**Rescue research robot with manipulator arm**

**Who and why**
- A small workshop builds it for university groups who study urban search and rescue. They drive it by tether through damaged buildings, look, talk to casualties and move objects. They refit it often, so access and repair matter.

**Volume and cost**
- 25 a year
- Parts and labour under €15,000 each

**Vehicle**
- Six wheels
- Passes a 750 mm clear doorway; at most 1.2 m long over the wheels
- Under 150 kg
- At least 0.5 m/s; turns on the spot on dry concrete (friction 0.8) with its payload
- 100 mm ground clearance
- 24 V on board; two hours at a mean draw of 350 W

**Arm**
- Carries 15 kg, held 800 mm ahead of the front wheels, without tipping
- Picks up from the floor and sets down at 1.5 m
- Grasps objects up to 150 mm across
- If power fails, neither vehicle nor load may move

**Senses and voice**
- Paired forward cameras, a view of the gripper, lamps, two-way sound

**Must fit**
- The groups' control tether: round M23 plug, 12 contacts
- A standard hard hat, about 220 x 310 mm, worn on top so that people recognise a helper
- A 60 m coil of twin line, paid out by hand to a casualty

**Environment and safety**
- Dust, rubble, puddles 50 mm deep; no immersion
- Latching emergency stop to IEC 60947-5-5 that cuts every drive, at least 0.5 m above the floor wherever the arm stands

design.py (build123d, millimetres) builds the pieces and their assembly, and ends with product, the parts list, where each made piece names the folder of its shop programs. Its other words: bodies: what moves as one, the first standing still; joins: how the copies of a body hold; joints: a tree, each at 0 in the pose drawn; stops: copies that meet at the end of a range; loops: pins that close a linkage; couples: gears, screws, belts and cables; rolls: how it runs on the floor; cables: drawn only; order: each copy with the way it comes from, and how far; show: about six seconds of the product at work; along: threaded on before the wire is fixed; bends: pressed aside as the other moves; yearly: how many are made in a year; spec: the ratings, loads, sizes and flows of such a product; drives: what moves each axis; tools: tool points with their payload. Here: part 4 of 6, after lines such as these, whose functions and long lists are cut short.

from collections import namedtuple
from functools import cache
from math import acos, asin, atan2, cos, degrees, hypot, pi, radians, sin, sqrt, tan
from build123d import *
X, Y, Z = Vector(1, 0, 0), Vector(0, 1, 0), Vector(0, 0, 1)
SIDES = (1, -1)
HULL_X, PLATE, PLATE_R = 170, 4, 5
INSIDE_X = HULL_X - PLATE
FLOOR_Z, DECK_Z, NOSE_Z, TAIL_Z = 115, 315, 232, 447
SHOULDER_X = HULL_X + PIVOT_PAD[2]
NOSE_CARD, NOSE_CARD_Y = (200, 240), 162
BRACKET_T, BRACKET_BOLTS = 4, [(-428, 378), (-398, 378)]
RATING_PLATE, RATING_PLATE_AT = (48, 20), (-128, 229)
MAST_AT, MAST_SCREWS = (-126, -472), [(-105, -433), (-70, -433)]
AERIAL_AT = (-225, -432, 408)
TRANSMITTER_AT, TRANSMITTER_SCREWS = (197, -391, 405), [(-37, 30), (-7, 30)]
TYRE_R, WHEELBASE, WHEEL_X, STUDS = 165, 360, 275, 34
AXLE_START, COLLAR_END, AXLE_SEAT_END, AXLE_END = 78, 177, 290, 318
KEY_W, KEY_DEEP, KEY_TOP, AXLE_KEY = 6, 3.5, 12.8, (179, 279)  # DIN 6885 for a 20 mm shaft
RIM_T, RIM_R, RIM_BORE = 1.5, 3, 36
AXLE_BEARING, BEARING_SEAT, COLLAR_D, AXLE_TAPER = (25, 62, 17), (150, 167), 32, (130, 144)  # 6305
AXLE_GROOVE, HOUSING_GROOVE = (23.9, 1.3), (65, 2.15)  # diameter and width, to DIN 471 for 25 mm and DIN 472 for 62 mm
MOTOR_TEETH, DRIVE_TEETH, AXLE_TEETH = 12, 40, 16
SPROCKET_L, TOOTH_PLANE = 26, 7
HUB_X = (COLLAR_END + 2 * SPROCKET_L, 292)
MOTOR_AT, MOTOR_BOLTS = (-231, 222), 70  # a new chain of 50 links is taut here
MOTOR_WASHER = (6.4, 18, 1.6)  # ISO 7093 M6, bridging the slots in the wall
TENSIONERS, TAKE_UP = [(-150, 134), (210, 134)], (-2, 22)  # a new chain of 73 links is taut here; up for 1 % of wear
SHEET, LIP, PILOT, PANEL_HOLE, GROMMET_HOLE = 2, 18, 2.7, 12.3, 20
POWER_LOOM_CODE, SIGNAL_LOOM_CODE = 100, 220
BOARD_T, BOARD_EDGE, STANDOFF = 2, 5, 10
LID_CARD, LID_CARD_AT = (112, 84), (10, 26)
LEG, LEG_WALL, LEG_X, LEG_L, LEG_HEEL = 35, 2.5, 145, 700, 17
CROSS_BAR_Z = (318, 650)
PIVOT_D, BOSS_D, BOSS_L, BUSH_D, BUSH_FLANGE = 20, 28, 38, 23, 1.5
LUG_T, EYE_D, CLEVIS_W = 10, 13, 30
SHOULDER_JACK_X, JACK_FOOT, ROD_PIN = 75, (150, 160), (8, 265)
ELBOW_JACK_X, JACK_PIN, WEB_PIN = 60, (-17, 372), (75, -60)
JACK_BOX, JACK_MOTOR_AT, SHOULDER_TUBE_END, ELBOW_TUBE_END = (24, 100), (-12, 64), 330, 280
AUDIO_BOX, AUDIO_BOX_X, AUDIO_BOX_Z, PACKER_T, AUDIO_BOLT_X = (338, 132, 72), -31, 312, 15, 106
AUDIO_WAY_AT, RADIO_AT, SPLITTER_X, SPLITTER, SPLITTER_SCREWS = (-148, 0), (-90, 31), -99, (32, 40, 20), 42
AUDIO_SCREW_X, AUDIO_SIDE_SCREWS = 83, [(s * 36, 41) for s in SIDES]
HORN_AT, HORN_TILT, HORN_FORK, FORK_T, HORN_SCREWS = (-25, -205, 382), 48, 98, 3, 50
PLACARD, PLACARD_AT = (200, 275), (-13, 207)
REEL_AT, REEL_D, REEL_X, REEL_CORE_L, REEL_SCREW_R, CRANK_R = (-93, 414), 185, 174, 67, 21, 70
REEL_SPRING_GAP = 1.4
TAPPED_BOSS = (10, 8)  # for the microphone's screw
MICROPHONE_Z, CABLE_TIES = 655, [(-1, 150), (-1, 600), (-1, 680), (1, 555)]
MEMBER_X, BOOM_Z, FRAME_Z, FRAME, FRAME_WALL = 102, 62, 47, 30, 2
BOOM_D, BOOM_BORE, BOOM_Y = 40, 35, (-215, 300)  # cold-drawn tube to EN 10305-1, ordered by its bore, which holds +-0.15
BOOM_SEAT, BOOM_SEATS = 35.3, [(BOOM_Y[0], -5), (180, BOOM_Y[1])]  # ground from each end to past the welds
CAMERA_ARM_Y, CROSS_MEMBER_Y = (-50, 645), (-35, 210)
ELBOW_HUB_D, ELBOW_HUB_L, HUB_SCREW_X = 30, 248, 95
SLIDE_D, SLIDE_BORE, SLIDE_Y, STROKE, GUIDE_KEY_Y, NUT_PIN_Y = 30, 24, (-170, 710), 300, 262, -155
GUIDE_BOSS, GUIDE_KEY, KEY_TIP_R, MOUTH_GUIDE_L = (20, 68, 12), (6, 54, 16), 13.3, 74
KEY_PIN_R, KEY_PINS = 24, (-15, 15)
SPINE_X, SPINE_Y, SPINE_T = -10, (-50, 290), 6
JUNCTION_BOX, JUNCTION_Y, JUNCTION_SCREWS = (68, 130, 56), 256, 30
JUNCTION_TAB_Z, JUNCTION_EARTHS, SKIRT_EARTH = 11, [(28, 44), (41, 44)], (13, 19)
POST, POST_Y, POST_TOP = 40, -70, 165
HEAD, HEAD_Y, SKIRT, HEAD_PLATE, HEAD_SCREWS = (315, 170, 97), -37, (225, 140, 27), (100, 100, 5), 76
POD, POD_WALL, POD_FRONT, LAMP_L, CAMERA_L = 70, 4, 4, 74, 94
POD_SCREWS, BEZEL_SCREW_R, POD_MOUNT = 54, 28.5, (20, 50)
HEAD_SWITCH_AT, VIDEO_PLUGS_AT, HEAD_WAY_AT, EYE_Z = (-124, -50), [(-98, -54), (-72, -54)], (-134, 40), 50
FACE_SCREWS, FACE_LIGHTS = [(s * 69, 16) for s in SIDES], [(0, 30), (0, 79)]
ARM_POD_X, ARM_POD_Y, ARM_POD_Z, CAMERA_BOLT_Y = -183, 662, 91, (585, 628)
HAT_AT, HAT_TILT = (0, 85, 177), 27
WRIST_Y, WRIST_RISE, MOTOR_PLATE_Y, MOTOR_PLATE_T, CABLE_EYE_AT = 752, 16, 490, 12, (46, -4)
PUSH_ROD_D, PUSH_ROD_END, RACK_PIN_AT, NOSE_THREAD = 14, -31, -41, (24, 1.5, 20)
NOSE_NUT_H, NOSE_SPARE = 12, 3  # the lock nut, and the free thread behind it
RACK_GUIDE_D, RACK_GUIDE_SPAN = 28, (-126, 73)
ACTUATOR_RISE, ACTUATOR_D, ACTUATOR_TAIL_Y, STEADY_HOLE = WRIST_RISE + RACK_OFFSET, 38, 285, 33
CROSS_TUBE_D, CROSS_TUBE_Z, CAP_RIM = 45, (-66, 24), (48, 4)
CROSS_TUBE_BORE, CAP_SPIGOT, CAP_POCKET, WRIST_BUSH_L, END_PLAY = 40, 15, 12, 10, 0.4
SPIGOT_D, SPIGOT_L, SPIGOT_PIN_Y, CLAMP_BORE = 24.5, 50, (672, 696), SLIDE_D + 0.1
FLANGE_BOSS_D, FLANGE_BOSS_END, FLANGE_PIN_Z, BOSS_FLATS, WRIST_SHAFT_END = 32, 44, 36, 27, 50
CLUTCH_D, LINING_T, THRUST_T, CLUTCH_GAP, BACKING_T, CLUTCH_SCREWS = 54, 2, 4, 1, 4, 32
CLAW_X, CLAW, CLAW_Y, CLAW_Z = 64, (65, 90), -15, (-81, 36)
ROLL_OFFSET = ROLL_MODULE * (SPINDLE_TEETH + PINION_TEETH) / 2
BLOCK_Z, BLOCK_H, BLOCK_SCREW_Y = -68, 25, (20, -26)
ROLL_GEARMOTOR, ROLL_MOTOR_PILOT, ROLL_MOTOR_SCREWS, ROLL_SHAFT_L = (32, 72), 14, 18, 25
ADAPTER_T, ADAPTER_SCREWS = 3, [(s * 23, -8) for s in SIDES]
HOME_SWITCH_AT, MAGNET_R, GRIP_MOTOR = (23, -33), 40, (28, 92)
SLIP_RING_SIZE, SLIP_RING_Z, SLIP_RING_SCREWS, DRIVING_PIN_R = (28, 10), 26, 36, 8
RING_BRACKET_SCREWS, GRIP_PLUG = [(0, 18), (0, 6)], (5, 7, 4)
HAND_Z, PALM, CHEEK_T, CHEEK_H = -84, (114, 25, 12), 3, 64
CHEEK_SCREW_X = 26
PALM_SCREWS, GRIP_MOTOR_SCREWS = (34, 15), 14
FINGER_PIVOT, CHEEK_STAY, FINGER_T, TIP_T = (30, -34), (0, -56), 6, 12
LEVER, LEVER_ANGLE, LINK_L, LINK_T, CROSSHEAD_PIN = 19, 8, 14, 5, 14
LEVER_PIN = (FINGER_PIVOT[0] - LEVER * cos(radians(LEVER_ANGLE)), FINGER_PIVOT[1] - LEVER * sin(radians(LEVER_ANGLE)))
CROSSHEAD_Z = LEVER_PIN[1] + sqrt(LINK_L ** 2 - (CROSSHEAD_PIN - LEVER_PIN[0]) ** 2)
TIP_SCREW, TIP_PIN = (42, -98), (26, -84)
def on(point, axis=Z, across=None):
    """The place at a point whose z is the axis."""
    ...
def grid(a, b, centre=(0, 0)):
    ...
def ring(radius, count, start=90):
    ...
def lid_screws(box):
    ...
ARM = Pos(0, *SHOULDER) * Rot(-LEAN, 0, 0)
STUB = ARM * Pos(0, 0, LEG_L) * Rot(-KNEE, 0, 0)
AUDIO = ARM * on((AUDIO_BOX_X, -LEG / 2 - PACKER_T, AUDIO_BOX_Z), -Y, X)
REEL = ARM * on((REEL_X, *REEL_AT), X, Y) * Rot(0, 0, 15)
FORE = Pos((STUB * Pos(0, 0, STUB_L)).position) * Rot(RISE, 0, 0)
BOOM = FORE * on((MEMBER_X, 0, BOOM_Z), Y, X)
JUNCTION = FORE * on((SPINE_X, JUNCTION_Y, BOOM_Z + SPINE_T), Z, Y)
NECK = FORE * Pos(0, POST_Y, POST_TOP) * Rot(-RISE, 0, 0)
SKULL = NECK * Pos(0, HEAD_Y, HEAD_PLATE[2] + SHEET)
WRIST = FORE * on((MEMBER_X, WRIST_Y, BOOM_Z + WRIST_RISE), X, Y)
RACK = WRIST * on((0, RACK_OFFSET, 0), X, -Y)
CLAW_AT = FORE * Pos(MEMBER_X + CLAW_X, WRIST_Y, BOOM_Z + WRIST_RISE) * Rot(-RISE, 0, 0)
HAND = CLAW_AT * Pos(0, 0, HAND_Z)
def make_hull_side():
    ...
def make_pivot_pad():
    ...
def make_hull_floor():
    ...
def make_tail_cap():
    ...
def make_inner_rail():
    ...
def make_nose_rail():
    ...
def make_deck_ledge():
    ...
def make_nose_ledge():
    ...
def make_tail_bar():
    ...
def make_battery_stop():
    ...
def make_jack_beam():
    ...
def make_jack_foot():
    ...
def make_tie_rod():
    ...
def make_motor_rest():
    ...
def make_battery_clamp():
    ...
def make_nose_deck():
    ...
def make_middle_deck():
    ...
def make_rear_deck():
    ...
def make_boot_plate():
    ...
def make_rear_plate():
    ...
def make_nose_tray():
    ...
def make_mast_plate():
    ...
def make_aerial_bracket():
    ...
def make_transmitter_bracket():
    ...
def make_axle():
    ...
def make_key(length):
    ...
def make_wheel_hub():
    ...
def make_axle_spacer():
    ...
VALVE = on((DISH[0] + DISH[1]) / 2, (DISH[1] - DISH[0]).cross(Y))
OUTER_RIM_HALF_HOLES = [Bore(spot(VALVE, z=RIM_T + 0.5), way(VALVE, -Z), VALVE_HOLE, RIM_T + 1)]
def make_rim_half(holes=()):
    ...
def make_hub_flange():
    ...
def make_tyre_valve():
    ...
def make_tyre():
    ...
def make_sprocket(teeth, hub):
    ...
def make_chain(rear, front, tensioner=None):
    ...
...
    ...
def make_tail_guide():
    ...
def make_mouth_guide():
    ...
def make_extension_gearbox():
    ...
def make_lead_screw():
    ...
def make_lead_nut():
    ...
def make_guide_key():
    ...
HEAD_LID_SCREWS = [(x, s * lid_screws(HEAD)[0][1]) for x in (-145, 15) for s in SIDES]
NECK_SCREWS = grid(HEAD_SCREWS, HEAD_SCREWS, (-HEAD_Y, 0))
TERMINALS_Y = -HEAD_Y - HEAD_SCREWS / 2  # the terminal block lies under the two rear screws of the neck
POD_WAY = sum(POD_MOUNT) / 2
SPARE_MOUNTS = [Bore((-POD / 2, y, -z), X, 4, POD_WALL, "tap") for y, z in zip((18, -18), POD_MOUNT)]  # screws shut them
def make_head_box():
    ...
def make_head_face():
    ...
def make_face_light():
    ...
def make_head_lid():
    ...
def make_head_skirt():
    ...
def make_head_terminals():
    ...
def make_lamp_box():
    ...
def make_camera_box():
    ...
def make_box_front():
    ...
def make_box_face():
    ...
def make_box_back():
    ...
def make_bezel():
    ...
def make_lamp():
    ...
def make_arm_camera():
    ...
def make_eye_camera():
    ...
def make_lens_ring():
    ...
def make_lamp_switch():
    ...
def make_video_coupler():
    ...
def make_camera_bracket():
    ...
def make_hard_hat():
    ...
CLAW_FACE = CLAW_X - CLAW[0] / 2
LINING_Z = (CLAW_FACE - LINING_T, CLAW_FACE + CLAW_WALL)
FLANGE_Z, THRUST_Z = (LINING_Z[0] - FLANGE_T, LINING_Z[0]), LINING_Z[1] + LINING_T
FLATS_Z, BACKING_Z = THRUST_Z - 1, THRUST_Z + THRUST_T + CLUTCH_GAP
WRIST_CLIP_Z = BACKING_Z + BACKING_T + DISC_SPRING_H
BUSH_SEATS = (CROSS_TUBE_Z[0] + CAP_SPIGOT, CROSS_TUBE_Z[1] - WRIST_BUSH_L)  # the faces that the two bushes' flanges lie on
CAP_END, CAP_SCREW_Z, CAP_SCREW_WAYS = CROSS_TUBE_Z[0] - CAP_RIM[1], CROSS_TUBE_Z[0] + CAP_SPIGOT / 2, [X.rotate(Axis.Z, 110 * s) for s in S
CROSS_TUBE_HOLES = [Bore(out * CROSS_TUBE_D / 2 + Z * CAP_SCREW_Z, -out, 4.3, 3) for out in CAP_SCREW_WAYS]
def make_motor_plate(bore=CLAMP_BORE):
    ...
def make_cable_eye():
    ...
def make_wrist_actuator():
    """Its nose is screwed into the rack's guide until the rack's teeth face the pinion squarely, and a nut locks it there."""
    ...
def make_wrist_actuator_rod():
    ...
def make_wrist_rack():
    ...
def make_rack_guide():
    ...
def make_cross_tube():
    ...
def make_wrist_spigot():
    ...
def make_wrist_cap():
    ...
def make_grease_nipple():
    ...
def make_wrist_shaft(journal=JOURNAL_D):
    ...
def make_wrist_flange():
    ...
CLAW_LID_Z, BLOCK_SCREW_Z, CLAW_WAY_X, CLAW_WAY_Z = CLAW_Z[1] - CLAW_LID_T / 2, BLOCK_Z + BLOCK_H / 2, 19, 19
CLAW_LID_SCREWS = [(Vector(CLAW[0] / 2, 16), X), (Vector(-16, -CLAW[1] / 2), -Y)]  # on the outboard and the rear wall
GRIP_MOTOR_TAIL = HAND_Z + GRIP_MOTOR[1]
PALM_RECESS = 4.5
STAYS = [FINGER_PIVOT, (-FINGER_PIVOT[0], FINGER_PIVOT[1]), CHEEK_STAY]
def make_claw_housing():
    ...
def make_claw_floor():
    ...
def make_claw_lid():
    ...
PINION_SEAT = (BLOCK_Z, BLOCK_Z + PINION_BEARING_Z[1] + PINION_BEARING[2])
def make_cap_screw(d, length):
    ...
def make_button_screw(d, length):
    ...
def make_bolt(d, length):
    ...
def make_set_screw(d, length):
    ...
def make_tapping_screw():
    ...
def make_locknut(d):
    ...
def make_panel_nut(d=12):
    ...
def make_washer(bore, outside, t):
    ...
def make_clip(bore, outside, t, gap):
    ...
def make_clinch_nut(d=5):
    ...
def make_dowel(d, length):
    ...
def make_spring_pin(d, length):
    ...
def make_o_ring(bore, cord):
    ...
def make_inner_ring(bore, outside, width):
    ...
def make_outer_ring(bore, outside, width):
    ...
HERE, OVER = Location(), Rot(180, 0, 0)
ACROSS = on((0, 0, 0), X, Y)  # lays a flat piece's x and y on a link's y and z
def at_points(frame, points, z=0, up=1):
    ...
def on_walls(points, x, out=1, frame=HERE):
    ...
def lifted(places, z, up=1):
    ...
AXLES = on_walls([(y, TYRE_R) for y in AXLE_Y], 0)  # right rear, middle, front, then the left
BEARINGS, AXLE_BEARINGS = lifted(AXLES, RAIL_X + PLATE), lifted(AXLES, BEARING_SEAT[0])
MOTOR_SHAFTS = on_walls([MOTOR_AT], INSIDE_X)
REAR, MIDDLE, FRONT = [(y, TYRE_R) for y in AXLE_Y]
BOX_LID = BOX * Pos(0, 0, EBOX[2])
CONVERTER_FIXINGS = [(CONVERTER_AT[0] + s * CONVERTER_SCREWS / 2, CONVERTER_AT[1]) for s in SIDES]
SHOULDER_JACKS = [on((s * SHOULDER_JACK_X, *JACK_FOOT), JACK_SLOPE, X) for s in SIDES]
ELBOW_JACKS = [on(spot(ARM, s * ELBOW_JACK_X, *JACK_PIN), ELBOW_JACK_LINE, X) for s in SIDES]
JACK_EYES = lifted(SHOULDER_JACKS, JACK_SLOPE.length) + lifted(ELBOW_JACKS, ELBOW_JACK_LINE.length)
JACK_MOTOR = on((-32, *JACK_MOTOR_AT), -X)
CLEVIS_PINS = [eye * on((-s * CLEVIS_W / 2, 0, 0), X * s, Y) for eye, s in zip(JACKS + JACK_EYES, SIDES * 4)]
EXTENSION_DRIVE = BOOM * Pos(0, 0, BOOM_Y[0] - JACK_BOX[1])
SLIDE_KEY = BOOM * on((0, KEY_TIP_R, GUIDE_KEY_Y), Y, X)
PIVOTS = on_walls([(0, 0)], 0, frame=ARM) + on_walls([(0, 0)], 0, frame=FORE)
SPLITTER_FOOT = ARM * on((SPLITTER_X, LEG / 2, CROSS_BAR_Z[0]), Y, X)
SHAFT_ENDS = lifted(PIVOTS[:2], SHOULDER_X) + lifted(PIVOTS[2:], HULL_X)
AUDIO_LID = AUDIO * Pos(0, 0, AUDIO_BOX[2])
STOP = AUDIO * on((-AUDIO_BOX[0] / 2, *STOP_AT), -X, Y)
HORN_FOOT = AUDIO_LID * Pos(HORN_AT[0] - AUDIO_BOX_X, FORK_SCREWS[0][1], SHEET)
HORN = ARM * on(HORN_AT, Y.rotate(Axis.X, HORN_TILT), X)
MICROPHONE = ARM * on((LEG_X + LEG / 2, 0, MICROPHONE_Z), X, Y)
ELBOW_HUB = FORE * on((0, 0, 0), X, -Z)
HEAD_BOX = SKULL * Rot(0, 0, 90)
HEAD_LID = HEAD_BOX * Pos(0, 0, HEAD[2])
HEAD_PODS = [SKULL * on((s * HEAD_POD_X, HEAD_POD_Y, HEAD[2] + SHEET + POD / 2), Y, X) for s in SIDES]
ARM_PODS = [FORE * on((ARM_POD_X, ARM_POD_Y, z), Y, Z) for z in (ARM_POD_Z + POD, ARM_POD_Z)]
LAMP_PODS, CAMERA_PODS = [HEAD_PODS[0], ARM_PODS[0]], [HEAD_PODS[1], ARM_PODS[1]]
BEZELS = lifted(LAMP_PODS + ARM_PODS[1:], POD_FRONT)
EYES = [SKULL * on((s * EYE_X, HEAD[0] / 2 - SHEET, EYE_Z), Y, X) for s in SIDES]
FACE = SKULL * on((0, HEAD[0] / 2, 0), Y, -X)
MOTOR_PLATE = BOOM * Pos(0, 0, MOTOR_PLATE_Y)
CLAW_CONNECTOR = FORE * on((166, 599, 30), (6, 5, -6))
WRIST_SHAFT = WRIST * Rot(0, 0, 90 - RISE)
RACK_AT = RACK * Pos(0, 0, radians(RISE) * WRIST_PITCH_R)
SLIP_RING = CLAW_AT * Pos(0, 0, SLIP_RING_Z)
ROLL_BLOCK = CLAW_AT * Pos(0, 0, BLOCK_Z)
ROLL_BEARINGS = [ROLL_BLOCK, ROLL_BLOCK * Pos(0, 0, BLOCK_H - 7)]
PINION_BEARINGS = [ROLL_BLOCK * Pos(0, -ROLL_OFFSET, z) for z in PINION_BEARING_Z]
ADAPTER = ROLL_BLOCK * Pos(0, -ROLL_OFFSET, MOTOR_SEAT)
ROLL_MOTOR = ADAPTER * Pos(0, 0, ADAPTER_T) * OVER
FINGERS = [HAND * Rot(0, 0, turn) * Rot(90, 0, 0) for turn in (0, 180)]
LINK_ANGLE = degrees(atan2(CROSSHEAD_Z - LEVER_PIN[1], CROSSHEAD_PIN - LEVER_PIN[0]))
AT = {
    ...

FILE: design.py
    "Converter screw": at_points(BOX_LID, CONVERTER_FIXINGS, SHEET + 3),
    "Lid card": at_points(BOX_LID, [LID_CARD_AT], SHEET),
    "Mast plate": [Pos(0, 0, TAIL_Z)],
    "Mast plate nut": at_points(HERE, MAST_SCREWS, TAIL_Z - PLATE, -1),
    "Mast plate screw": at_points(HERE, MAST_SCREWS, TAIL_Z + BRACKET_T),
    "Mast": [Pos(*MAST_AT, TAIL_Z + BRACKET_T)],
    "Aerial bracket": [HERE],
    "Aerial": [Pos(AERIAL_AT)],
    "Aerial nut": [Pos(*MAST_AT, TAIL_Z) * OVER, Pos(AERIAL_AT) * Pos(0, 0, -BRACKET_T) * OVER],
    "Transmitter bracket": [HERE],
    "Transmitter": [Pos(TRANSMITTER_AT)],
    "Transmitter screw": [Pos(TRANSMITTER_AT) * on((-BRACKET_T, *at), -X) for at in TRANSMITTER_SCREWS],
    "Bracket screw": on_walls(BRACKET_BOLTS, HULL_X + BRACKET_T),
    "Bracket nut": on_walls(BRACKET_BOLTS, INSIDE_X, -1),
    # wheels
    "Axle": AXLES,
    "Axle seal": lifted(AXLES, HULL_X),
    "Axle key": lifted(AXLES, sum(AXLE_KEY) / 2),
    "Axle bearing inner": AXLE_BEARINGS,
    "Axle circlip": lifted(AXLE_BEARINGS, -0.05, -1),
    "Bearing insert": BEARINGS,
    "Bearing set screw": [unit * on((15, 0, 20), X) for unit in BEARINGS],
    "Drive sprocket": lifted(AXLES[::3], COLLAR_END),
    "Axle sprocket": [AXLES[side + k] * Pos(0, 0, COLLAR_END + row * SPROCKET_L) for side in (0, 3) for k, row in ((0, 1), (1, 1), (1, 0), (2, 0))],
    "Axle spacer": lifted(AXLES[2::3], COLLAR_END + SPROCKET_L),
    "Wheel hub": AXLES,
    "Hub flange": lifted(AXLES, WHEEL_X - RIM_T, -1),
    "Inner rim half": lifted(AXLES, WHEEL_X, -1),
    "Outer rim half": lifted(AXLES, WHEEL_X),
    "Tyre valve": [wheel * VALVE for wheel in lifted(AXLES, WHEEL_X)],
    "Tyre": lifted(AXLES, WHEEL_X),
    "Wheel washer": lifted(AXLES, HUB_X[1]),
    "Wheel nut": lifted(AXLES, HUB_X[1] + 3),
    "Drive motor shaft": MOTOR_SHAFTS,
    "Motor sprocket": on_walls([MOTOR_AT], COLLAR_END),
    "Sprocket washer": on_walls([MOTOR_AT], COLLAR_END + SPROCKET_L),
    "Sprocket bolt with thread lock": on_walls([MOTOR_AT], COLLAR_END + SPROCKET_L + 2),
    # jacks and pivots
    "Shoulder jack": SHOULDER_JACKS,
    "Shoulder jack motor": [jack * JACK_MOTOR for jack in SHOULDER_JACKS],
    "Shoulder jack tube": SHOULDER_JACKS,
    "Shoulder jack rod": JACK_EYES[:2],
    "Boot": SHOULDER_JACKS,
    "Elbow jack": ELBOW_JACKS,
    "Elbow jack motor": [jack * JACK_MOTOR for jack in ELBOW_JACKS],
    "Elbow jack tube": ELBOW_JACKS,
    "Elbow jack rod": JACK_EYES[2:],
    "Clevis pin": CLEVIS_PINS,
    "Clevis clip": lifted(CLEVIS_PINS, CLIP_GROOVE[0] + 0.05),
    "Shoulder shaft": PIVOTS[:1],
    "Pivot shaft": PIVOTS[2:3],
    "Pivot washer": SHAFT_ENDS,
    "Pivot bolt": lifted(SHAFT_ENDS, 2.5),
    # lower arm
    "Leg": [ARM * Pos(s * LEG_X, 0, 0) for s in SIDES],
    "Leg stub": [STUB * Pos(s * LEG_X, 0, 0) for s in SIDES],
    "Cross bar": [ARM * on((0, 0, z), X, -Z) for z in CROSS_BAR_Z],
    "Pivot boss": lifted(PIVOTS, LEG_X),

    "Pivot bush": lifted(PIVOTS[:2], LEG_X + BOSS_L / 2) + lifted(PIVOTS[2:], LEG_X - BOSS_L / 2, -1),
    "Tapped boss": lifted([MICROPHONE], -TAPPED_BOSS[1]),
    "Rod lug": [ARM * Pos(s * SHOULDER_JACK_X, *ROD_PIN) * ACROSS for s in SIDES],
    "Jack lug": [ARM * Pos(s * ELBOW_JACK_X, *JACK_PIN) * ACROSS for s in SIDES],
    "Reel bracket": [ARM * Pos(REEL_X + SPINDLE_FOOT - LUG_T, 0, 0) * ACROSS],
    "Reel spindle": [REEL],
    "Reel wave washer": lifted([REEL], REEL_W),
    "Reel washer": lifted([REEL], REEL_W + REEL_SPRING_GAP),
    "Reel bolt": lifted([REEL], REEL_W + REEL_SPRING_GAP + 2.5),
    "Packer": [ARM * on((0, -LEG / 2, CROSS_BAR_Z[0]), -Y, X)],
    "Audio box": [AUDIO],
    "Audio box screw": at_points(AUDIO, AUDIO_BOLTS, SHEET),
    "Audio clinch nut": at_points(AUDIO, AMPLIFIER_SCREWS + RADIO_SCREWS, 0, -1) + at_points(AUDIO_LID, FORK_SCREWS, -SHEET, -1),
    "Amplifier": at_points(AUDIO, [(-AUDIO_BOX_X, AMPLIFIER_SCREWS[0][1])], SHEET),
    "Amplifier screw": at_points(AUDIO, AMPLIFIER_SCREWS, SHEET + 3),
    "Radio": at_points(AUDIO, [RADIO_AT], SHEET),
    "Radio screw": at_points(AUDIO, RADIO_SCREWS, SHEET + 3),
    "Audio cleat": [AUDIO_LID * Rot(0, 0, turn) * Pos(AUDIO_BOX[0] / 2, 0) for turn in (0, 180)],
    "Audio cleat screw": on_walls(AUDIO_SIDE_SCREWS, AUDIO_BOX[0] / 2, frame=AUDIO),
    "Audio lid": [AUDIO_LID],
    "Audio lid screw": at_points(AUDIO_LID, AUDIO_LID_SCREWS, SHEET),
    "Audio grommet": at_points(AUDIO, [AUDIO_WAY_AT]),
    "Stop button": [STOP],
    "Stop button nut": lifted([STOP], -SHEET, -1),
    "Right horn bracket": [HORN_FOOT],
    "Left horn bracket": [HORN_FOOT],
    "Horn fork screw": at_points(AUDIO_LID, FORK_SCREWS, SHEET + FORK_T),
    "Horn": [HORN],
    "Horn screw": on_walls([(0, 0)], HORN_FORK / 2, frame=HORN),
    "Placard": at_points(AUDIO_LID, [(PLACARD_AT[0] - AUDIO_BOX_X, PLACARD_AT[1] - AUDIO_BOX_Z)], SHEET),
    "Cable tie": [ARM * on((s * LEG_X, 0, z), Z * s, X * s) for s, z in CABLE_TIES],
    "Cable splitter": [SPLITTER_FOOT],
    "Cable splitter screw": at_points(SPLITTER_FOOT, ring(SPLITTER_SCREWS / 2, 2, 0), 3),
    "Microphone": [MICROPHONE],
    "Microphone screw": lifted([MICROPHONE], 35),
    # reel
    "Reel disc": [REEL, REEL * Pos(0, 0, REEL_W - SHEET)],
    "Reel core": lifted([REEL], SHEET),
    "Reel screw": at_points(REEL, ring(REEL_SCREW_R, 3), 0, -1) + at_points(REEL, ring(REEL_SCREW_R, 3), REEL_W),
    "Reel crank": at_points(REEL, [(CRANK_R, 0)], REEL_W),
    "Reel crank screw": at_points(REEL, [(CRANK_R, 0)], REEL_W - SHEET, -1),
    "Reel wire": lifted([REEL], SHEET + 2),
    # forearm
    "Elbow hub": [ELBOW_HUB],
    "Elbow set screw": [ELBOW_HUB * on((PIVOT_D / 2 + 5.97, 0, s * HUB_SCREW_X), X) for s in SIDES],
    "Forearm web": [FORE * Pos(s * ELBOW_JACK_X, 0, 0) * ACROSS for s in SIDES],
    "Cross member": [FORE * on((0, y, FRAME_Z), X, Y) for y in CROSS_MEMBER_Y],
    "Boom tube": [BOOM],
    "Guide boss": [BOOM * on((0, BOOM_SEAT / 2, GUIDE_KEY_Y), Y, X)],
    "Guide key": [SLIDE_KEY],
    "Guide key pin": [BOOM * on((-GUIDE_BOSS[0] / 2, KEY_PIN_R, GUIDE_KEY_Y + y), X) for y in KEY_PINS],
    "Mouth guide": lifted([BOOM], BOOM_Y[1]),
    "Camera arm": [FORE * on((-MEMBER_X, 0, FRAME_Z), Y, X)],
    "Crush sleeve": at_points(FORE, [(SPINE_X, y) for y in CROSS_MEMBER_Y] + [(-MEMBER_X, y) for y in CAMERA_BOLT_Y], BOOM_Z),
    "Head post": [FORE * Pos(0, POST_Y, 0)],
    "Head plate": [NECK],
    "Extension gearbox": [EXTENSION_DRIVE],
    "Extension motor": [EXTENSION_DRIVE * JACK_MOTOR],
    "Extension gearbox screw": [BOOM * on((0, s * BOOM_D / 2, GEARBOX_SCREW_Y), Y * s) for s in SIDES],
    "Spine": [FORE * Pos(SPINE_X, 0, BOOM_Z)],
    "Spine bolt": [FORE * Pos(SPINE_X, y, BOOM_Z + SPINE_T) for y in CROSS_MEMBER_Y],
    "Spine nut": at_points(FORE, [(SPINE_X, y) for y in CROSS_MEMBER_Y], BOOM_Z - FRAME, -1),
    "Junction box": [JUNCTION],
    "Terminal strip": lifted([JUNCTION], SHEET),
    "Junction box screw": at_points(JUNCTION, [(s * JUNCTION_SCREWS / 2, 0) for s in SIDES], SHEET + 3),
    "Junction grommet": [JUNCTION * on((0, s * JUNCTION_BOX[1] / 2, JUNCTION_BOX[2] / 2), Y * -s) for s in SIDES],
    "Junction lid": lifted([JUNCTION], JUNCTION_BOX[2]),
    "Junction lid screw": at_points(JUNCTION, lid_screws(JUNCTION_BOX), JUNCTION_BOX[2] + SHEET),
    "Junction tab": [JUNCTION * on((JUNCTION_BOX[0] / 2, 0, JUNCTION_TAB_Z), X, Y)],
    "Junction tab screw": [JUNCTION * on((JUNCTION_BOX[0] / 2 + SHEET, 0, JUNCTION_TAB_Z), X)],
    "Bonding screw": [JUNCTION * on((JUNCTION_BOX[0] / 2, *at), X) for at in JUNCTION_EARTHS] + [HEAD_BOX * OVER * on((-SKIRT[0] / 2, *SKIRT_EARTH), -X)],
    "Head skirt": [HEAD_BOX * OVER],
    "Head box": [HEAD_BOX],
    "Head terminals": [SKULL * Pos(0, TERMINALS_Y, SHEET)],
    "Head screw": at_points(HEAD_BOX, NECK_SCREWS[:2], SHEET) + at_points(HEAD_BOX, NECK_SCREWS[2:], SHEET + 3),
    "Head grommet": at_points(HEAD_BOX, [HEAD_WAY_AT]),
    "Video coupler": at_points(HEAD_BOX, VIDEO_PLUGS_AT, -SHEET, -1),
    "Video coupler nut": at_points(HEAD_BOX, VIDEO_PLUGS_AT, SHEET),
    "Eye camera": EYES + HEAD_PODS[1:],
    "Head face": [FACE],
    "Head face screw": at_points(FACE, FACE_SCREWS, SHEET),
    "Face light": at_points(FACE, FACE_LIGHTS, SHEET),
    "Face light nut": at_points(FACE, FACE_LIGHTS, -SHEET, -1),
    "Lens ring": lifted(EYES, 2 * SHEET),
    "Dark lens ring": lifted(HEAD_PODS[1:], POD_FRONT),
    "Head lid": [HEAD_LID],
    "Head lid screw": at_points(HEAD_LID, HEAD_LID_SCREWS, SHEET),
    "Lamp switch": at_points(HEAD_LID, [HEAD_SWITCH_AT], SHEET),
    "Lamp switch nut": at_points(HEAD_LID, [HEAD_SWITCH_AT], 0, -1),
    "Lamp box": LAMP_PODS,
    "Camera box": CAMERA_PODS,
    "Box front": LAMP_PODS + ARM_PODS[1:],
    "Box face": HEAD_PODS[1:],
    "Box back": lifted(LAMP_PODS, -LAMP_L) + lifted(CAMERA_PODS, -CAMERA_L),
    "Lamp box screw": [at for pod in LAMP_PODS for at in at_points(pod, grid(POD_SCREWS, POD_SCREWS), -LAMP_L - SHEET, -1)],
    "Camera box screw": [at for pod in CAMERA_PODS for at in at_points(pod, grid(POD_SCREWS, POD_SCREWS), -CAMERA_L - SHEET, -1)],
    "Box mounting screw": [pod * on((0, POD / 2 + t, -z), Y) for pods, t in ((HEAD_PODS, SHEET), (ARM_PODS, BRACKET_T)) for pod in pods for z in POD_MOUNT],
    "Box blanking screw": [pod * on(bore.at, -bore.along) for pod in CAMERA_PODS for bore in SPARE_MOUNTS],
    "Box grommet": [pod * on((0, POD / 2 - POD_WALL, -POD_WAY), Y) for pod in HEAD_PODS],
    "Long box grommet": [pod * on((0, POD / 2 - POD_WALL, -POD_WAY), Y) for pod in ARM_PODS],
    "Bezel": BEZELS,
    "Bezel screw": [at for bezel in BEZELS for at in at_points(bezel, ring(BEZEL_SCREW_R, 3), 5)],
    "Lamp": BEZELS[:2],
    "Arm camera": BEZELS[2:],
    "Camera bracket": [FORE],
    "Camera bracket bolt": at_points(FORE, [(-MEMBER_X, y) for y in CAMERA_BOLT_Y], BOOM_Z + BRACKET_T),
    "Camera bracket nut": at_points(FORE, [(-MEMBER_X, y) for y in CAMERA_BOLT_Y], BOOM_Z - FRAME, -1),
    "Hard hat": [SKULL * Pos(HAT_AT) * Rot(HAT_TILT, 0, 0)],
    # lead screw
    "Lead screw": lifted([BOOM], BOOM_Y[0] - 25),
    # slide
    "Slide tube": [BOOM],
    "Lead nut": lifted([BOOM], NUT_PIN_Y),
    "Tail guide": lifted([BOOM], NUT_PIN_Y),
    "Lead nut pin": on_walls([(0, NUT_PIN_Y)], 9, frame=BOOM),
    "Motor plate": [MOTOR_PLATE],
    "Motor plate screw": [MOTOR_PLATE * on((12, 27, MOTOR_PLATE_T / 2), X)],
    "Cable eye": [MOTOR_PLATE * Pos(CABLE_EYE_AT[0], -CABLE_EYE_AT[1])],
    "Cable eye circlip": [MOTOR_PLATE * Pos(CABLE_EYE_AT[0], -CABLE_EYE_AT[1], MOTOR_PLATE_T + 0.25)],
    "Claw connector": [CLAW_CONNECTOR],
    "Cross tube": [WRIST],
    "Rack guide": [RACK],
    "Wrist spigot": [BOOM],
    "Spigot pin": [BOOM * on((0, 0, y), X, Z) for y in SPIGOT_PIN_Y],
    "Wrist cap": [WRIST],
    "Wrist cap screw": [WRIST * on(bore.at, -bore.along) for bore in CROSS_TUBE_HOLES],
    "Grease nipple": lifted([WRIST], CAP_END, -1),
    "Wrist bush": lifted([WRIST], BUSH_SEATS[0]) + lifted([WRIST], BUSH_SEATS[1], -1),
    "Wrist seal": lifted([WRIST], (CROSS_TUBE_Z[1] - 2 + FLANGE_Z[0]) / 2),
    "Wrist actuator": [RACK],
    "Actuator lock nut": [RACK * Pos(0, 0, RACK_GUIDE_SPAN[0] - NOSE_NUT_H) * Rot(0, 0, 30)],
    "Actuator grommet": [MOTOR_PLATE * Pos(0, -ACTUATOR_RISE)],
    # rack
    "Wrist rack": [RACK_AT],
    "Rack pin": [RACK_AT * on((0, -10, RACK_PIN_AT), Y)],
    "Wrist actuator rod": [RACK_AT],
    # wrist
    "Wrist shaft": [WRIST_SHAFT],
    "Wrist flange": [WRIST_SHAFT],
    "Wrist flange pin": [WRIST_SHAFT * on((-15, 0, FLANGE_PIN_Z), X)],
    "Claw housing": [CLAW_AT * Pos(0, CLAW_Y, 0)],
    "Claw floor": [CLAW_AT * Pos(0, CLAW_Y, CLAW_Z[0])],
    "Claw lid": [CLAW_AT * Pos(0, CLAW_Y, CLAW_LID_Z)],
    "Claw lid screw": [CLAW_AT * on(at + Vector(0, CLAW_Y, CLAW_LID_Z), out) for at, out in CLAW_LID_SCREWS],
    "Claw grommet": [CLAW_AT * on((CLAW_WAY_X, CLAW_Y - CLAW[1] / 2, CLAW_WAY_Z), Y)],
    "Clutch lining": [WRIST_SHAFT * Pos(0, 0, z) for z in LINING_Z],
    "Thrust ring": lifted([WRIST_SHAFT], THRUST_Z),
    "Backing plate": lifted([WRIST_SHAFT], BACKING_Z),
    "Clutch set screw": at_points(WRIST_SHAFT, grid(CLUTCH_SCREWS, CLUTCH_SCREWS), THRUST_Z + THRUST_T + 6),
    "Clutch spring": lifted([WRIST_SHAFT], BACKING_Z + BACKING_T),
    "Clutch circlip": lifted([WRIST_SHAFT], WRIST_CLIP_Z),
    "Hole plug": at_points(WRIST_SHAFT, grid(CLUTCH_SCREWS, CLUTCH_SCREWS), CLAW_FACE + CLAW[0]),
    "Roll block": [ROLL_BLOCK],
    "Roll block screw": on_walls([(y, BLOCK_SCREW_Z) for y in BLOCK_SCREW_Y], CLAW[0] / 2, frame=CLAW_AT),
    "Roll bearing outer": ROLL_BEARINGS,
    "Roll motor": [ROLL_MOTOR],
    "Roll motor screw": at_points(ROLL_MOTOR, grid(ROLL_MOTOR_SCREWS, ROLL_MOTOR_SCREWS), ADAPTER_T),
    "Motor adapter": [ADAPTER],
    "Motor adapter screw": at_points(ADAPTER, ADAPTER_SCREWS, ADAPTER_T),
    "Pinion bearing outer": PINION_BEARINGS,
    "Home switch": at_points(ROLL_BLOCK, [HOME_SWITCH_AT], BLOCK_H),
    "Slip ring": [SLIP_RING],
    "Slip ring screw": at_points(SLIP_RING, ring(SLIP_RING_SCREWS / 2, 2), SHEET),
    "Slip ring bracket": [CLAW_AT],
    "Slip ring bracket screw": [CLAW_AT * on((CLAW[0] / 2, *at), X) for at in RING_BRACKET_SCREWS],
    # roll pinion
    "Roll pinion": [CLAW_AT * Pos(0, -ROLL_OFFSET)],
    "Pinion bearing inner": PINION_BEARINGS,
    "Pinion circlip": [CLAW_AT * Pos(0, -ROLL_OFFSET, PINION_SEAT[1] + 0.05)],
    "Roll motor shaft": [ROLL_MOTOR],
    # hand
    "Roll spindle": [CLAW_AT],
    "Roll bearing inner": ROLL_BEARINGS,
    "Roll circlip": lifted([ROLL_BLOCK], BLOCK_H + 0.05),
    "Palm": [HAND],
    "Palm screw": at_points(HAND, grid(*PALM_SCREWS), PALM_RECESS - PALM[2], -1),
    "Home magnet": at_points(HAND, [(MAGNET_R, 0)], -3),
    "Slip ring rotor": [SLIP_RING],
    "Grip motor": [HAND * OVER],
    "Grip motor plug": lifted([CLAW_AT], GRIP_MOTOR_TAIL),
    "Driving pin": at_points(SLIP_RING, [(DRIVING_PIN_R, 0)], -SLIP_RING_SIZE[1] - 1),
    "Grip motor screw": at_points(HAND, grid(GRIP_MOTOR_SCREWS, GRIP_MOTOR_SCREWS), PALM_RECESS - PALM[2], -1),
    "Cheek": lifted(FINGERS, PALM[1] / 2),
    "Cheek screw": [at for side in FINGERS for at in at_points(side, [(s * CHEEK_SCREW_X, -PALM[2] / 2) for s in SIDES], PALM[1] / 2 + CHEEK_T)],
    "Finger sleeve": at_points(FINGERS[0], STAYS),
    "Stay washer": at_points(FINGERS[0], STAYS, -PALM[1] / 2 - CHEEK_T, -1),
    "Stay screw": at_points(FINGERS[0], STAYS, -PALM[1] / 2 - CHEEK_T - 1.6, -1),
    "Stay nut": at_points(FINGERS[0], STAYS, PALM[1] / 2 + CHEEK_T),
    # grip screw
    "Grip screw": [HAND * OVER],
    # crosshead
    "Crosshead": [HAND * Pos(0, 0, CROSSHEAD_Z)],
    "Crosshead pin": [finger * Pos(CROSSHEAD_PIN, CROSSHEAD_Z, -5) for finger in FINGERS],
    # fingers
    "Finger link": [finger * Pos(*LEVER_PIN) * Rot(0, 0, LINK_ANGLE) for finger in FINGERS],
    "Finger plate": [finger * Pos(0, 0, s * (TIP_T + FINGER_T) / 2) for finger in FINGERS for s in SIDES],
    "Finger tip": FINGERS,
    "Finger pad": FINGERS,
    "Finger pin": [at for finger in FINGERS for at in at_points(finger, [LEVER_PIN, TIP_PIN], -12)],
    "Finger screw": [finger * on((*TIP_SCREW, -s * 12), Z * -s) for finger, s in zip(FINGERS, SIDES)],
    "Finger nut": [finger * on((*TIP_SCREW, s * 12), Z * s) for finger, s in zip(FINGERS, SIDES)],
}


def copies(shape, name):
    return [place * shape for place in AT[name]]


if __name__ == "__main__":
    assembly = Compound(children=[
        *copies(make_hull_side(), "Hull side"),  # Hull side
        *copies(make_pivot_pad(), "Pivot pad"),  # Pivot pad
        *copies(make_set_screw(5, 12), "Shoulder set screw"),  # Shoulder set screw
        *copies(make_hull_floor(), "Hull floor"),  # Hull floor
        *copies(make_tail_cap(), "Tail cap"),  # Tail cap
        *copies(make_inner_rail(), "Inner rail"),  # Inner rail
        *copies(make_nose_rail(), "Nose rail"),  # Nose rail
        *copies(make_deck_ledge(), "Deck ledge"),  # Deck ledge
        *copies(make_nose_ledge(), "Nose ledge"),  # Nose ledge
        *copies(make_tail_bar(), "Tail bar"),  # Tail bar
        *copies(make_battery_stop(), "Battery stop"),  # Battery stop
        *copies(make_button_screw(6, 20), "Battery stop screw"),  # Battery stop screw
        *copies(make_jack_beam(), "Jack beam"),  # Jack beam
        *copies(make_jack_foot(), "Jack foot"),  # Jack foot
        *copies(make_tie_rod(), "Tie rod"),  # Tie rod
        *copies(make_bolt(8, 20), "Tie rod bolt"),  # Tie rod bolt
        *copies(make_motor_rest(), "Motor rest"),  # Motor rest
        *copies(make_button_screw(5, 16), "Motor rest screw"),  # Motor rest screw
        *copies(make_nose_deck(), "Nose deck"),  # Nose deck
        *copies(make_card(NOSE_CARD), "Nose card"),  # Nose card
        *copies(make_middle_deck(), "Middle deck"),  # Middle deck
        *copies(make_rear_deck(), "Rear deck"),  # Rear deck
        *copies(make_button_screw(5, 12), "Front deck screw"),  # Front deck screw
        *copies(make_button_screw(5, 12), "Rear deck screw"),  # Rear deck screw
        *copies(make_clinch_nut(), "Rear deck nut"),  # Rear deck nut
        *copies(make_boot_plate(), "Boot plate"),  # Boot plate
        *copies(make_tapping_screw(), "Boot plate screw"),  # Boot plate screw
        *copies(make_rear_plate(), "Rear plate"),  # Rear plate
        *copies(make_button_screw(5, 12), "Rear plate screw"),  # Rear plate screw
        *copies(make_card(RATING_PLATE), "Rating plate"),  # Rating plate
        *copies(make_bearing_housing(), "Bearing housing"),  # Bearing housing
        *copies(make_outer_ring(*AXLE_BEARING), "Axle bearing outer"),  # Axle bearing outer
        *copies(make_clip(55, HOUSING_GROOVE[0], 2, 8), "Housing circlip"),  # Housing circlip
        *copies(make_button_screw(6, 20), "Housing screw with thread lock"),  # Housing screw with thread lock
        *copies(make_bearing_flange(), "Bearing flange"),  # Bearing flange
        *copies(make_button_screw(8, 25), "Bearing screw with thread lock"),  # Bearing screw with thread lock
        *copies(make_locknut(8), "Bearing nut"),  # Bearing nut
        *copies(make_drive_motor(1), "Right drive motor"),  # Right drive motor
        *copies(make_drive_motor(-1), "Left drive motor"),  # Left drive motor
        *copies(make_washer(*MOTOR_WASHER), "Drive motor washer"),  # Drive motor washer
        *copies(make_button_screw(6, 16), "Drive motor screw with thread lock"),  # Drive motor screw with thread lock
        *copies(make_chain((REAR, DRIVE_TEETH), (MOTOR_AT, MOTOR_TEETH)), "Motor chain"),  # Motor chain
        *copies(make_chain((REAR, AXLE_TEETH), (MIDDLE, AXLE_TEETH), TENSIONERS[0]), "Rear chain"),  # Rear chain
        *copies(make_chain((MIDDLE, AXLE_TEETH), (FRONT, AXLE_TEETH), TENSIONERS[1]), "Front chain"),  # Front chain
        *copies(make_tensioner(), "Tensioner"),  # Tensioner
        *copies(make_tensioner_hub(), "Tensioner hub"),  # Tensioner hub
        *copies(make_tensioner_sleeve(IDLER_SLEEVE_L[0]), "Tensioner sleeve"),  # Tensioner sleeve
        *copies(make_tensioner_sleeve(IDLER_SLEEVE_L[1]), "Short tensioner sleeve"),  # Short tensioner sleeve
        *copies(make_tensioner_cover(), "Tensioner cover"),  # Tensioner cover
        *copies(make_tensioner_pad(), "Tensioner pad"),  # Tensioner pad
        *copies(make_bolt(12, 70), "Tensioner bolt"),  # Tensioner bolt
        *copies(make_bolt(12, 45), "Short tensioner bolt"),  # Short tensioner bolt
        *copies(make_tensioner_nut(), "Tensioner nut"),  # Tensioner nut
        *copies(make_spring_pin(12, 24), "Tensioner pin"),  # Tensioner pin
        *copies(make_cap_screw(6, 40), "Tensioner screw"),  # Tensioner screw
        *copies(make_battery_pan(), "Battery pan"),  # Battery pan
        *copies(make_battery_liner(), "Battery liner"),  # Battery liner
        *copies(make_battery(), "Battery"),  # Battery
        *copies(make_battery_clamp(), "Battery clamp"),  # Battery clamp
        *copies(make_bolt(8, 160), "Battery bolt"),  # Battery bolt
        *copies(make_terminal_cover(), "Terminal cover"),  # Terminal cover
        *copies(make_nose_tray(), "Nose tray"),  # Nose tray
        *copies(make_clinch_nut(), "Nose tray nut"),  # Nose tray nut
        *copies(make_button_screw(5, 12), "Nose tray screw"),  # Nose tray screw
        *copies(make_drive_controller(), "Drive controller"),  # Drive controller
        *copies(make_contactor(), "Contactor"),  # Contactor
        *copies(make_main_fuse(), "Main fuse"),  # Main fuse
        *copies(make_fuse_block(), "Fuse block"),  # Fuse block
        *copies(make_button_screw(5, 8), "Switchgear screw"),  # Switchgear screw
        *copies(make_fuse_holder(), "Logic fuse holder"),  # Logic fuse holder
        *copies(make_fuse_holder(), "Fuse holder"),  # Fuse holder
        *copies(make_fuse_holder(), "Charger fuse holder"),  # Charger fuse holder
        *copies(make_key_switch(), "Key switch"),  # Key switch
        *copies(make_reset_button(), "Reset button"),  # Reset button
        *copies(make_isolator(), "Isolator"),  # Isolator
        *copies(make_button_screw(5, 12), "Isolator screw"),  # Isolator screw
        *copies(make_panel_nut(), "Rear panel nut"),  # Rear panel nut
        *copies(make_socket("Tether"), "Tether socket"),  # Tether socket
        *copies(make_socket("Claw"), "Claw socket"),  # Claw socket
        *copies(make_socket("Arm"), "Arm socket"),  # Arm socket
        *copies(make_socket("Charging"), "Charging socket"),  # Charging socket
        *copies(make_button_screw(3, 6), "Socket screw"),  # Socket screw
        *copies(make_plug("Tether"), "Tether plug"),  # Tether plug
        *copies(make_plug("Claw"), "Claw plug"),  # Claw plug
        *copies(make_plug("Arm"), "Arm plug"),  # Arm plug
        *copies(make_small_socket("B"), "Transmitter socket"),  # Transmitter socket
        *copies(make_small_socket("T"), "Converter socket"),  # Converter socket
        *copies(make_small_socket("A"), "Audio socket"),  # Audio socket
        *copies(make_small_socket("L"), "Accessory socket"),  # Accessory socket
        *copies(make_small_socket("D"), "Service socket"),  # Service socket
        *copies(make_panel_nut(), "Small socket nut"),  # Small socket nut
        *copies(make_small_plug("B"), "Transmitter plug"),  # Transmitter plug
        *copies(make_small_plug("T"), "Converter plug"),  # Converter plug
        *copies(make_small_plug("A"), "Audio plug"),  # Audio plug
        *copies(make_small_plug("L"), "Accessory plug"),  # Accessory plug
        *copies(make_electronics_box(), "Electronics box"),  # Electronics box
        *copies(make_lid_cleat(), "Lid cleat"),  # Lid cleat
        *copies(make_clinch_nut(3), "Socket nut"),  # Socket nut
        *copies(make_loom_socket(SIGNAL_LOOM_CODE), "Signal loom socket"),  # Signal loom socket
        *copies(make_loom_plug(SIGNAL_LOOM_CODE), "Signal loom plug"),  # Signal loom plug
        *copies(make_loom_socket(POWER_LOOM_CODE), "Loom socket"),  # Loom socket
        *copies(make_loom_plug(POWER_LOOM_CODE), "Loom plug"),  # Loom plug
        *copies(make_pilot_lamp(), "Pilot lamp"),  # Pilot lamp
        *copies(make_button_screw(5, 8), "Electronics box screw"),  # Electronics box screw
        *copies(make_washer(3, 4.2, STANDOFF), "Standoff"),  # Standoff
        *copies(make_motor_board(), "Motor board"),  # Motor board
        *copies(make_command_board(), "Command board"),  # Command board
        *copies(make_video_selector(), "Video selector"),  # Video selector
        *copies(make_button_screw(3, 6), "Board screw"),  # Board screw
        *copies(make_electronics_lid(), "Electronics lid"),  # Electronics lid
        *copies(make_tapping_screw(), "Electronics lid screw"),  # Electronics lid screw
        *copies(make_converter(), "Converter"),  # Converter
        *copies(make_clinch_nut(), "Converter nut"),  # Converter nut
        *copies(make_button_screw(5, 8), "Converter screw"),  # Converter screw
        *copies(make_card(LID_CARD), "Lid card"),  # Lid card
        *copies(make_mast_plate(), "Mast plate"),  # Mast plate
        *copies(make_clinch_nut(), "Mast plate nut"),  # Mast plate nut
        *copies(make_button_screw(5, 10), "Mast plate screw"),  # Mast plate screw
        *copies(make_mast(), "Mast"),  # Mast
        *copies(make_aerial_bracket(), "Aerial bracket"),  # Aerial bracket
        *copies(make_aerial(), "Aerial"),  # Aerial
        *copies(make_locknut(8), "Aerial nut"),  # Aerial nut
        *copies(make_transmitter_bracket(), "Transmitter bracket"),  # Transmitter bracket
        *copies(make_transmitter(), "Transmitter"),  # Transmitter
        *copies(make_button_screw(5, 12), "Transmitter screw"),  # Transmitter screw
        *copies(make_button_screw(6, 16), "Bracket screw"),  # Bracket screw
        *copies(make_locknut(6), "Bracket nut"),  # Bracket nut
        *copies(make_axle(), "Axle"),  # Axle
        *copies(make_axle_seal(), "Axle seal"),  # Axle seal
        *copies(make_key(AXLE_KEY[1] - AXLE_KEY[0]), "Axle key"),  # Axle key
        *copies(make_inner_ring(*AXLE_BEARING), "Axle bearing inner"),  # Axle bearing inner
        *copies(make_clip(AXLE_GROOVE[0], 30, 1.2, 4), "Axle circlip"),  # Axle circlip
        *copies(make_bearing_insert(), "Bearing insert"),  # Bearing insert
        *copies(make_set_screw(5, 5), "Bearing set screw"),  # Bearing set screw
        *copies(make_sprocket(DRIVE_TEETH, 40), "Drive sprocket"),  # Drive sprocket
        *copies(make_sprocket(AXLE_TEETH, 40), "Axle sprocket"),  # Axle sprocket
        *copies(make_axle_spacer(), "Axle spacer"),  # Axle spacer
        *copies(make_wheel_hub(), "Wheel hub"),  # Wheel hub
        *copies(make_hub_flange(), "Hub flange"),  # Hub flange
        *copies(make_rim_half(), "Inner rim half"),  # Inner rim half
        *copies(make_rim_half(OUTER_RIM_HALF_HOLES), "Outer rim half"),  # Outer rim half
        *copies(make_tyre_valve(), "Tyre valve"),  # Tyre valve
        *copies(make_tyre(), "Tyre"),  # Tyre
        *copies(make_washer(17, 30, 3), "Wheel washer"),  # Wheel washer
        *copies(make_locknut(16), "Wheel nut"),  # Wheel nut
        *copies(make_drive_motor_shaft(), "Drive motor shaft"),  # Drive motor shaft
        *copies(make_sprocket(MOTOR_TEETH, 34), "Motor sprocket"),  # Motor sprocket
        *copies(make_washer(8.4, 24, 2), "Sprocket washer"),  # Sprocket washer

        *copies(make_bolt(8, 16), "Sprocket bolt with thread lock"),  # Sprocket bolt with thread lock
        *copies(make_jack_gearbox(), "Shoulder jack"),  # Shoulder jack
        *copies(make_jack_motor(), "Shoulder jack motor"),  # Shoulder jack motor
        *copies(make_jack_tube(SHOULDER_TUBE_END), "Shoulder jack tube"),  # Shoulder jack tube
        *copies(make_jack_rod(455), "Shoulder jack rod"),  # Shoulder jack rod
        *copies(make_boot(), "Boot"),  # Boot
        *copies(make_jack_gearbox(), "Elbow jack"),  # Elbow jack
        *copies(make_jack_motor(), "Elbow jack motor"),  # Elbow jack motor
        *copies(make_jack_tube(ELBOW_TUBE_END), "Elbow jack tube"),  # Elbow jack tube
        *copies(make_jack_rod(290), "Elbow jack rod"),  # Elbow jack rod
        *copies(make_clevis_pin(), "Clevis pin"),  # Clevis pin
        *copies(make_clip(10, 20, 1.2, 8.3), "Clevis clip"),  # Clevis clip
        *copies(make_pivot_shaft(SHOULDER_X), "Shoulder shaft"),  # Shoulder shaft
        *copies(make_pivot_shaft(HULL_X), "Pivot shaft"),  # Pivot shaft
        *copies(make_washer(10.5, 30, 2.5), "Pivot washer"),  # Pivot washer
        *copies(make_bolt(10, 20), "Pivot bolt"),  # Pivot bolt
        *copies(make_leg(), "Leg"),  # Leg
        *copies(make_leg_stub(), "Leg stub"),  # Leg stub
        *copies(make_cross_bar(), "Cross bar"),  # Cross bar
        *copies(make_pivot_boss(), "Pivot boss"),  # Pivot boss
        *copies(make_pivot_bush(20), "Pivot bush"),  # Pivot bush
        *copies(make_tapped_boss(), "Tapped boss"),  # Tapped boss
        *copies(make_rod_lug(), "Rod lug"),  # Rod lug
        *copies(make_jack_lug(), "Jack lug"),  # Jack lug
        *copies(make_reel_bracket(), "Reel bracket"),  # Reel bracket
        *copies(make_reel_spindle(), "Reel spindle"),  # Reel spindle
        *copies(make_wave_washer(), "Reel wave washer"),  # Reel wave washer
        *copies(make_washer(10.5, 30, 2.5), "Reel washer"),  # Reel washer
        *copies(make_bolt(10, 100), "Reel bolt"),  # Reel bolt
        *copies(make_packer(), "Packer"),  # Packer
        *copies(make_audio_box(), "Audio box"),  # Audio box
        *copies(make_cap_screw(6, 12), "Audio box screw"),  # Audio box screw
        *copies(make_clinch_nut(), "Audio clinch nut"),  # Audio clinch nut
        *copies(make_amplifier(), "Amplifier"),  # Amplifier
        *copies(make_button_screw(5, 8), "Amplifier screw"),  # Amplifier screw
        *copies(make_radio(), "Radio"),  # Radio
        *copies(make_button_screw(5, 8), "Radio screw"),  # Radio screw
        *copies(make_audio_cleat(), "Audio cleat"),  # Audio cleat
        *copies(make_tapping_screw(), "Audio cleat screw"),  # Audio cleat screw
        *copies(make_audio_lid(), "Audio lid"),  # Audio lid
        *copies(make_tapping_screw(), "Audio lid screw"),  # Audio lid screw
        *copies(make_grommet(GROMMET_HOLE), "Audio grommet"),  # Audio grommet
        *copies(make_stop_button(), "Stop button"),  # Stop button
        *copies(make_stop_button_nut(), "Stop button nut"),  # Stop button nut
        *copies(make_horn_bracket(1), "Right horn bracket"),  # Right horn bracket
        *copies(make_horn_bracket(-1), "Left horn bracket"),  # Left horn bracket
        *copies(make_button_screw(5, 10), "Horn fork screw"),  # Horn fork screw
        *copies(make_horn(), "Horn"),  # Horn
        *copies(make_button_screw(6, 12), "Horn screw"),  # Horn screw
        *copies(make_card(PLACARD), "Placard"),  # Placard
        *copies(make_cable_tie(), "Cable tie"),  # Cable tie
        *copies(make_cable_splitter(), "Cable splitter"),  # Cable splitter
        *copies(make_button_screw(3, 8), "Cable splitter screw"),  # Cable splitter screw
        *copies(make_microphone(), "Microphone"),  # Microphone
        *copies(make_cap_screw(4, 40), "Microphone screw"),  # Microphone screw
        *copies(make_reel_disc(), "Reel disc"),  # Reel disc
        *copies(make_reel_core(), "Reel core"),  # Reel core
        *copies(make_button_screw(4, 12), "Reel screw"),  # Reel screw
        *copies(make_reel_crank(), "Reel crank"),  # Reel crank
        *copies(make_button_screw(5, 12), "Reel crank screw"),  # Reel crank screw
        *copies(make_reel_wire(), "Reel wire"),  # Reel wire
        *copies(make_elbow_hub(), "Elbow hub"),  # Elbow hub
        *copies(make_set_screw(6, 6), "Elbow set screw"),  # Elbow set screw
        *copies(make_forearm_web(), "Forearm web"),  # Forearm web
        *copies(make_cross_member(), "Cross member"),  # Cross member
        *copies(make_boom_tube(), "Boom tube"),  # Boom tube
        *copies(make_guide_boss(), "Guide boss"),  # Guide boss
        *copies(make_guide_key(), "Guide key"),  # Guide key
        *copies(make_dowel(5, 20), "Guide key pin"),  # Guide key pin
        *copies(make_mouth_guide(), "Mouth guide"),  # Mouth guide
        *copies(make_camera_arm(), "Camera arm"),  # Camera arm
        *copies(make_crush_sleeve(), "Crush sleeve"),  # Crush sleeve
        *copies(make_head_post(), "Head post"),  # Head post
        *copies(make_head_plate(), "Head plate"),  # Head plate
        *copies(make_extension_gearbox(), "Extension gearbox"),  # Extension gearbox
        *copies(make_jack_motor(), "Extension motor"),  # Extension motor
        *copies(make_button_screw(5, 10), "Extension gearbox screw"),  # Extension gearbox screw
        *copies(make_spine(), "Spine"),  # Spine
        *copies(make_bolt(6, 45), "Spine bolt"),  # Spine bolt
        *copies(make_locknut(6), "Spine nut"),  # Spine nut
        *copies(make_junction_box(), "Junction box"),  # Junction box
        *copies(make_terminal_strip(), "Terminal strip"),  # Terminal strip
        *copies(make_button_screw(5, 12), "Junction box screw"),  # Junction box screw
        *copies(make_grommet(GROMMET_HOLE), "Junction grommet"),  # Junction grommet
        *copies(make_junction_lid(), "Junction lid"),  # Junction lid
        *copies(make_tapping_screw(), "Junction lid screw"),  # Junction lid screw
        *copies(make_junction_tab(), "Junction tab"),  # Junction tab
        *copies(make_tapping_screw(), "Junction tab screw"),  # Junction tab screw
        *copies(make_tapping_screw(), "Bonding screw"),  # Bonding screw
        *copies(make_head_skirt(), "Head skirt"),  # Head skirt
        *copies(make_head_box(), "Head box"),  # Head box
        *copies(make_head_terminals(), "Head terminals"),  # Head terminals
        *copies(make_button_screw(5, 12), "Head screw"),  # Head screw
        *copies(make_grommet(GROMMET_HOLE), "Head grommet"),  # Head grommet
        *copies(make_video_coupler(), "Video coupler"),  # Video coupler
        *copies(make_panel_nut(), "Video coupler nut"),  # Video coupler nut
        *copies(make_eye_camera(), "Eye camera"),  # Eye camera
        *copies(make_head_face(), "Head face"),  # Head face
        *copies(make_tapping_screw(), "Head face screw"),  # Head face screw
        *copies(make_face_light(), "Face light"),  # Face light
        *copies(make_panel_nut(), "Face light nut"),  # Face light nut
        *copies(make_lens_ring(), "Lens ring"),  # Lens ring
        *copies(make_lens_ring(), "Dark lens ring"),  # Dark lens ring
        *copies(make_head_lid(), "Head lid"),  # Head lid
        *copies(make_tapping_screw(), "Head lid screw"),  # Head lid screw
        *copies(make_lamp_switch(), "Lamp switch"),  # Lamp switch
        *copies(make_panel_nut(), "Lamp switch nut"),  # Lamp switch nut
        *copies(make_lamp_box(), "Lamp box"),  # Lamp box
        *copies(make_camera_box(), "Camera box"),  # Camera box
        *copies(make_box_front(), "Box front"),  # Box front
        *copies(make_box_face(), "Box face"),  # Box face
        *copies(make_box_back(), "Box back"),  # Box back
        *copies(make_cap_screw(4, 80), "Lamp box screw"),  # Lamp box screw
        *copies(make_cap_screw(4, 100), "Camera box screw"),  # Camera box screw
        *copies(make_button_screw(4, 8), "Box mounting screw"),  # Box mounting screw
        *copies(make_button_screw(4, 6), "Box blanking screw"),  # Box blanking screw
        *copies(make_grommet(12, POD_WALL + SHEET), "Box grommet"),  # Box grommet
        *copies(make_grommet(12, POD_WALL + BRACKET_T), "Long box grommet"),  # Long box grommet
        *copies(make_bezel(), "Bezel"),  # Bezel
        *copies(make_button_screw(3, 10), "Bezel screw"),  # Bezel screw
        *copies(make_lamp(), "Lamp"),  # Lamp
        *copies(make_arm_camera(), "Arm camera"),  # Arm camera
        *copies(make_camera_bracket(), "Camera bracket"),  # Camera bracket
        *copies(make_bolt(6, 45), "Camera bracket bolt"),  # Camera bracket bolt
        *copies(make_locknut(6), "Camera bracket nut"),  # Camera bracket nut
        *copies(make_hard_hat(), "Hard hat"),  # Hard hat
        *copies(make_lead_screw(), "Lead screw"),  # Lead screw
        *copies(make_slide_tube(), "Slide tube"),  # Slide tube
        *copies(make_lead_nut(), "Lead nut"),  # Lead nut
        *copies(make_tail_guide(), "Tail guide"),  # Tail guide
        *copies(make_dowel(5, 8), "Lead nut pin"),  # Lead nut pin
        *copies(make_motor_plate(), "Motor plate"),  # Motor plate
        *copies(make_cap_screw(5, 25), "Motor plate screw"),  # Motor plate screw
        *copies(make_cable_eye(), "Cable eye"),  # Cable eye
        *copies(make_clip(22.9, 28, 1.2, 4), "Cable eye circlip"),  # Cable eye circlip
        *copies(make_claw_connector(), "Claw connector"),  # Claw connector
        *copies(make_cross_tube(), "Cross tube"),  # Cross tube
        *copies(make_rack_guide(), "Rack guide"),  # Rack guide
        *copies(make_wrist_spigot(), "Wrist spigot"),  # Wrist spigot
        *copies(make_spring_pin(6, 30), "Spigot pin"),  # Spigot pin
        *copies(make_wrist_cap(), "Wrist cap"),  # Wrist cap
        *copies(make_button_screw(4, 10), "Wrist cap screw"),  # Wrist cap screw
        *copies(make_grease_nipple(), "Grease nipple"),  # Grease nipple
        *copies(make_pivot_bush(WRIST_BUSH_L), "Wrist bush"),  # Wrist bush
        *copies(make_o_ring(40, 3), "Wrist seal"),  # Wrist seal
        *copies(make_wrist_actuator(), "Wrist actuator"),  # Wrist actuator
        *copies(make_panel_nut(NOSE_THREAD[0]), "Actuator lock nut"),  # Actuator lock nut
        *copies(make_grommet(STEADY_HOLE, MOTOR_PLATE_T), "Actuator grommet"),  # Actuator grommet
        *copies(make_wrist_rack(), "Wrist rack"),  # Wrist rack
        *copies(make_dowel(6, 20), "Rack pin"),  # Rack pin
        *copies(make_wrist_actuator_rod(), "Wrist actuator rod"),  # Wrist actuator rod
        *copies(make_wrist_shaft(), "Wrist shaft"),  # Wrist shaft
        *copies(make_wrist_flange(), "Wrist flange"),  # Wrist flange
        *copies(make_dowel(8, 30), "Wrist flange pin"),  # Wrist flange pin
        *copies(make_claw_housing(), "Claw housing"),  # Claw housing
        *copies(make_claw_floor(), "Claw floor"),  # Claw floor
        *copies(make_claw_lid(), "Claw lid"),  # Claw lid
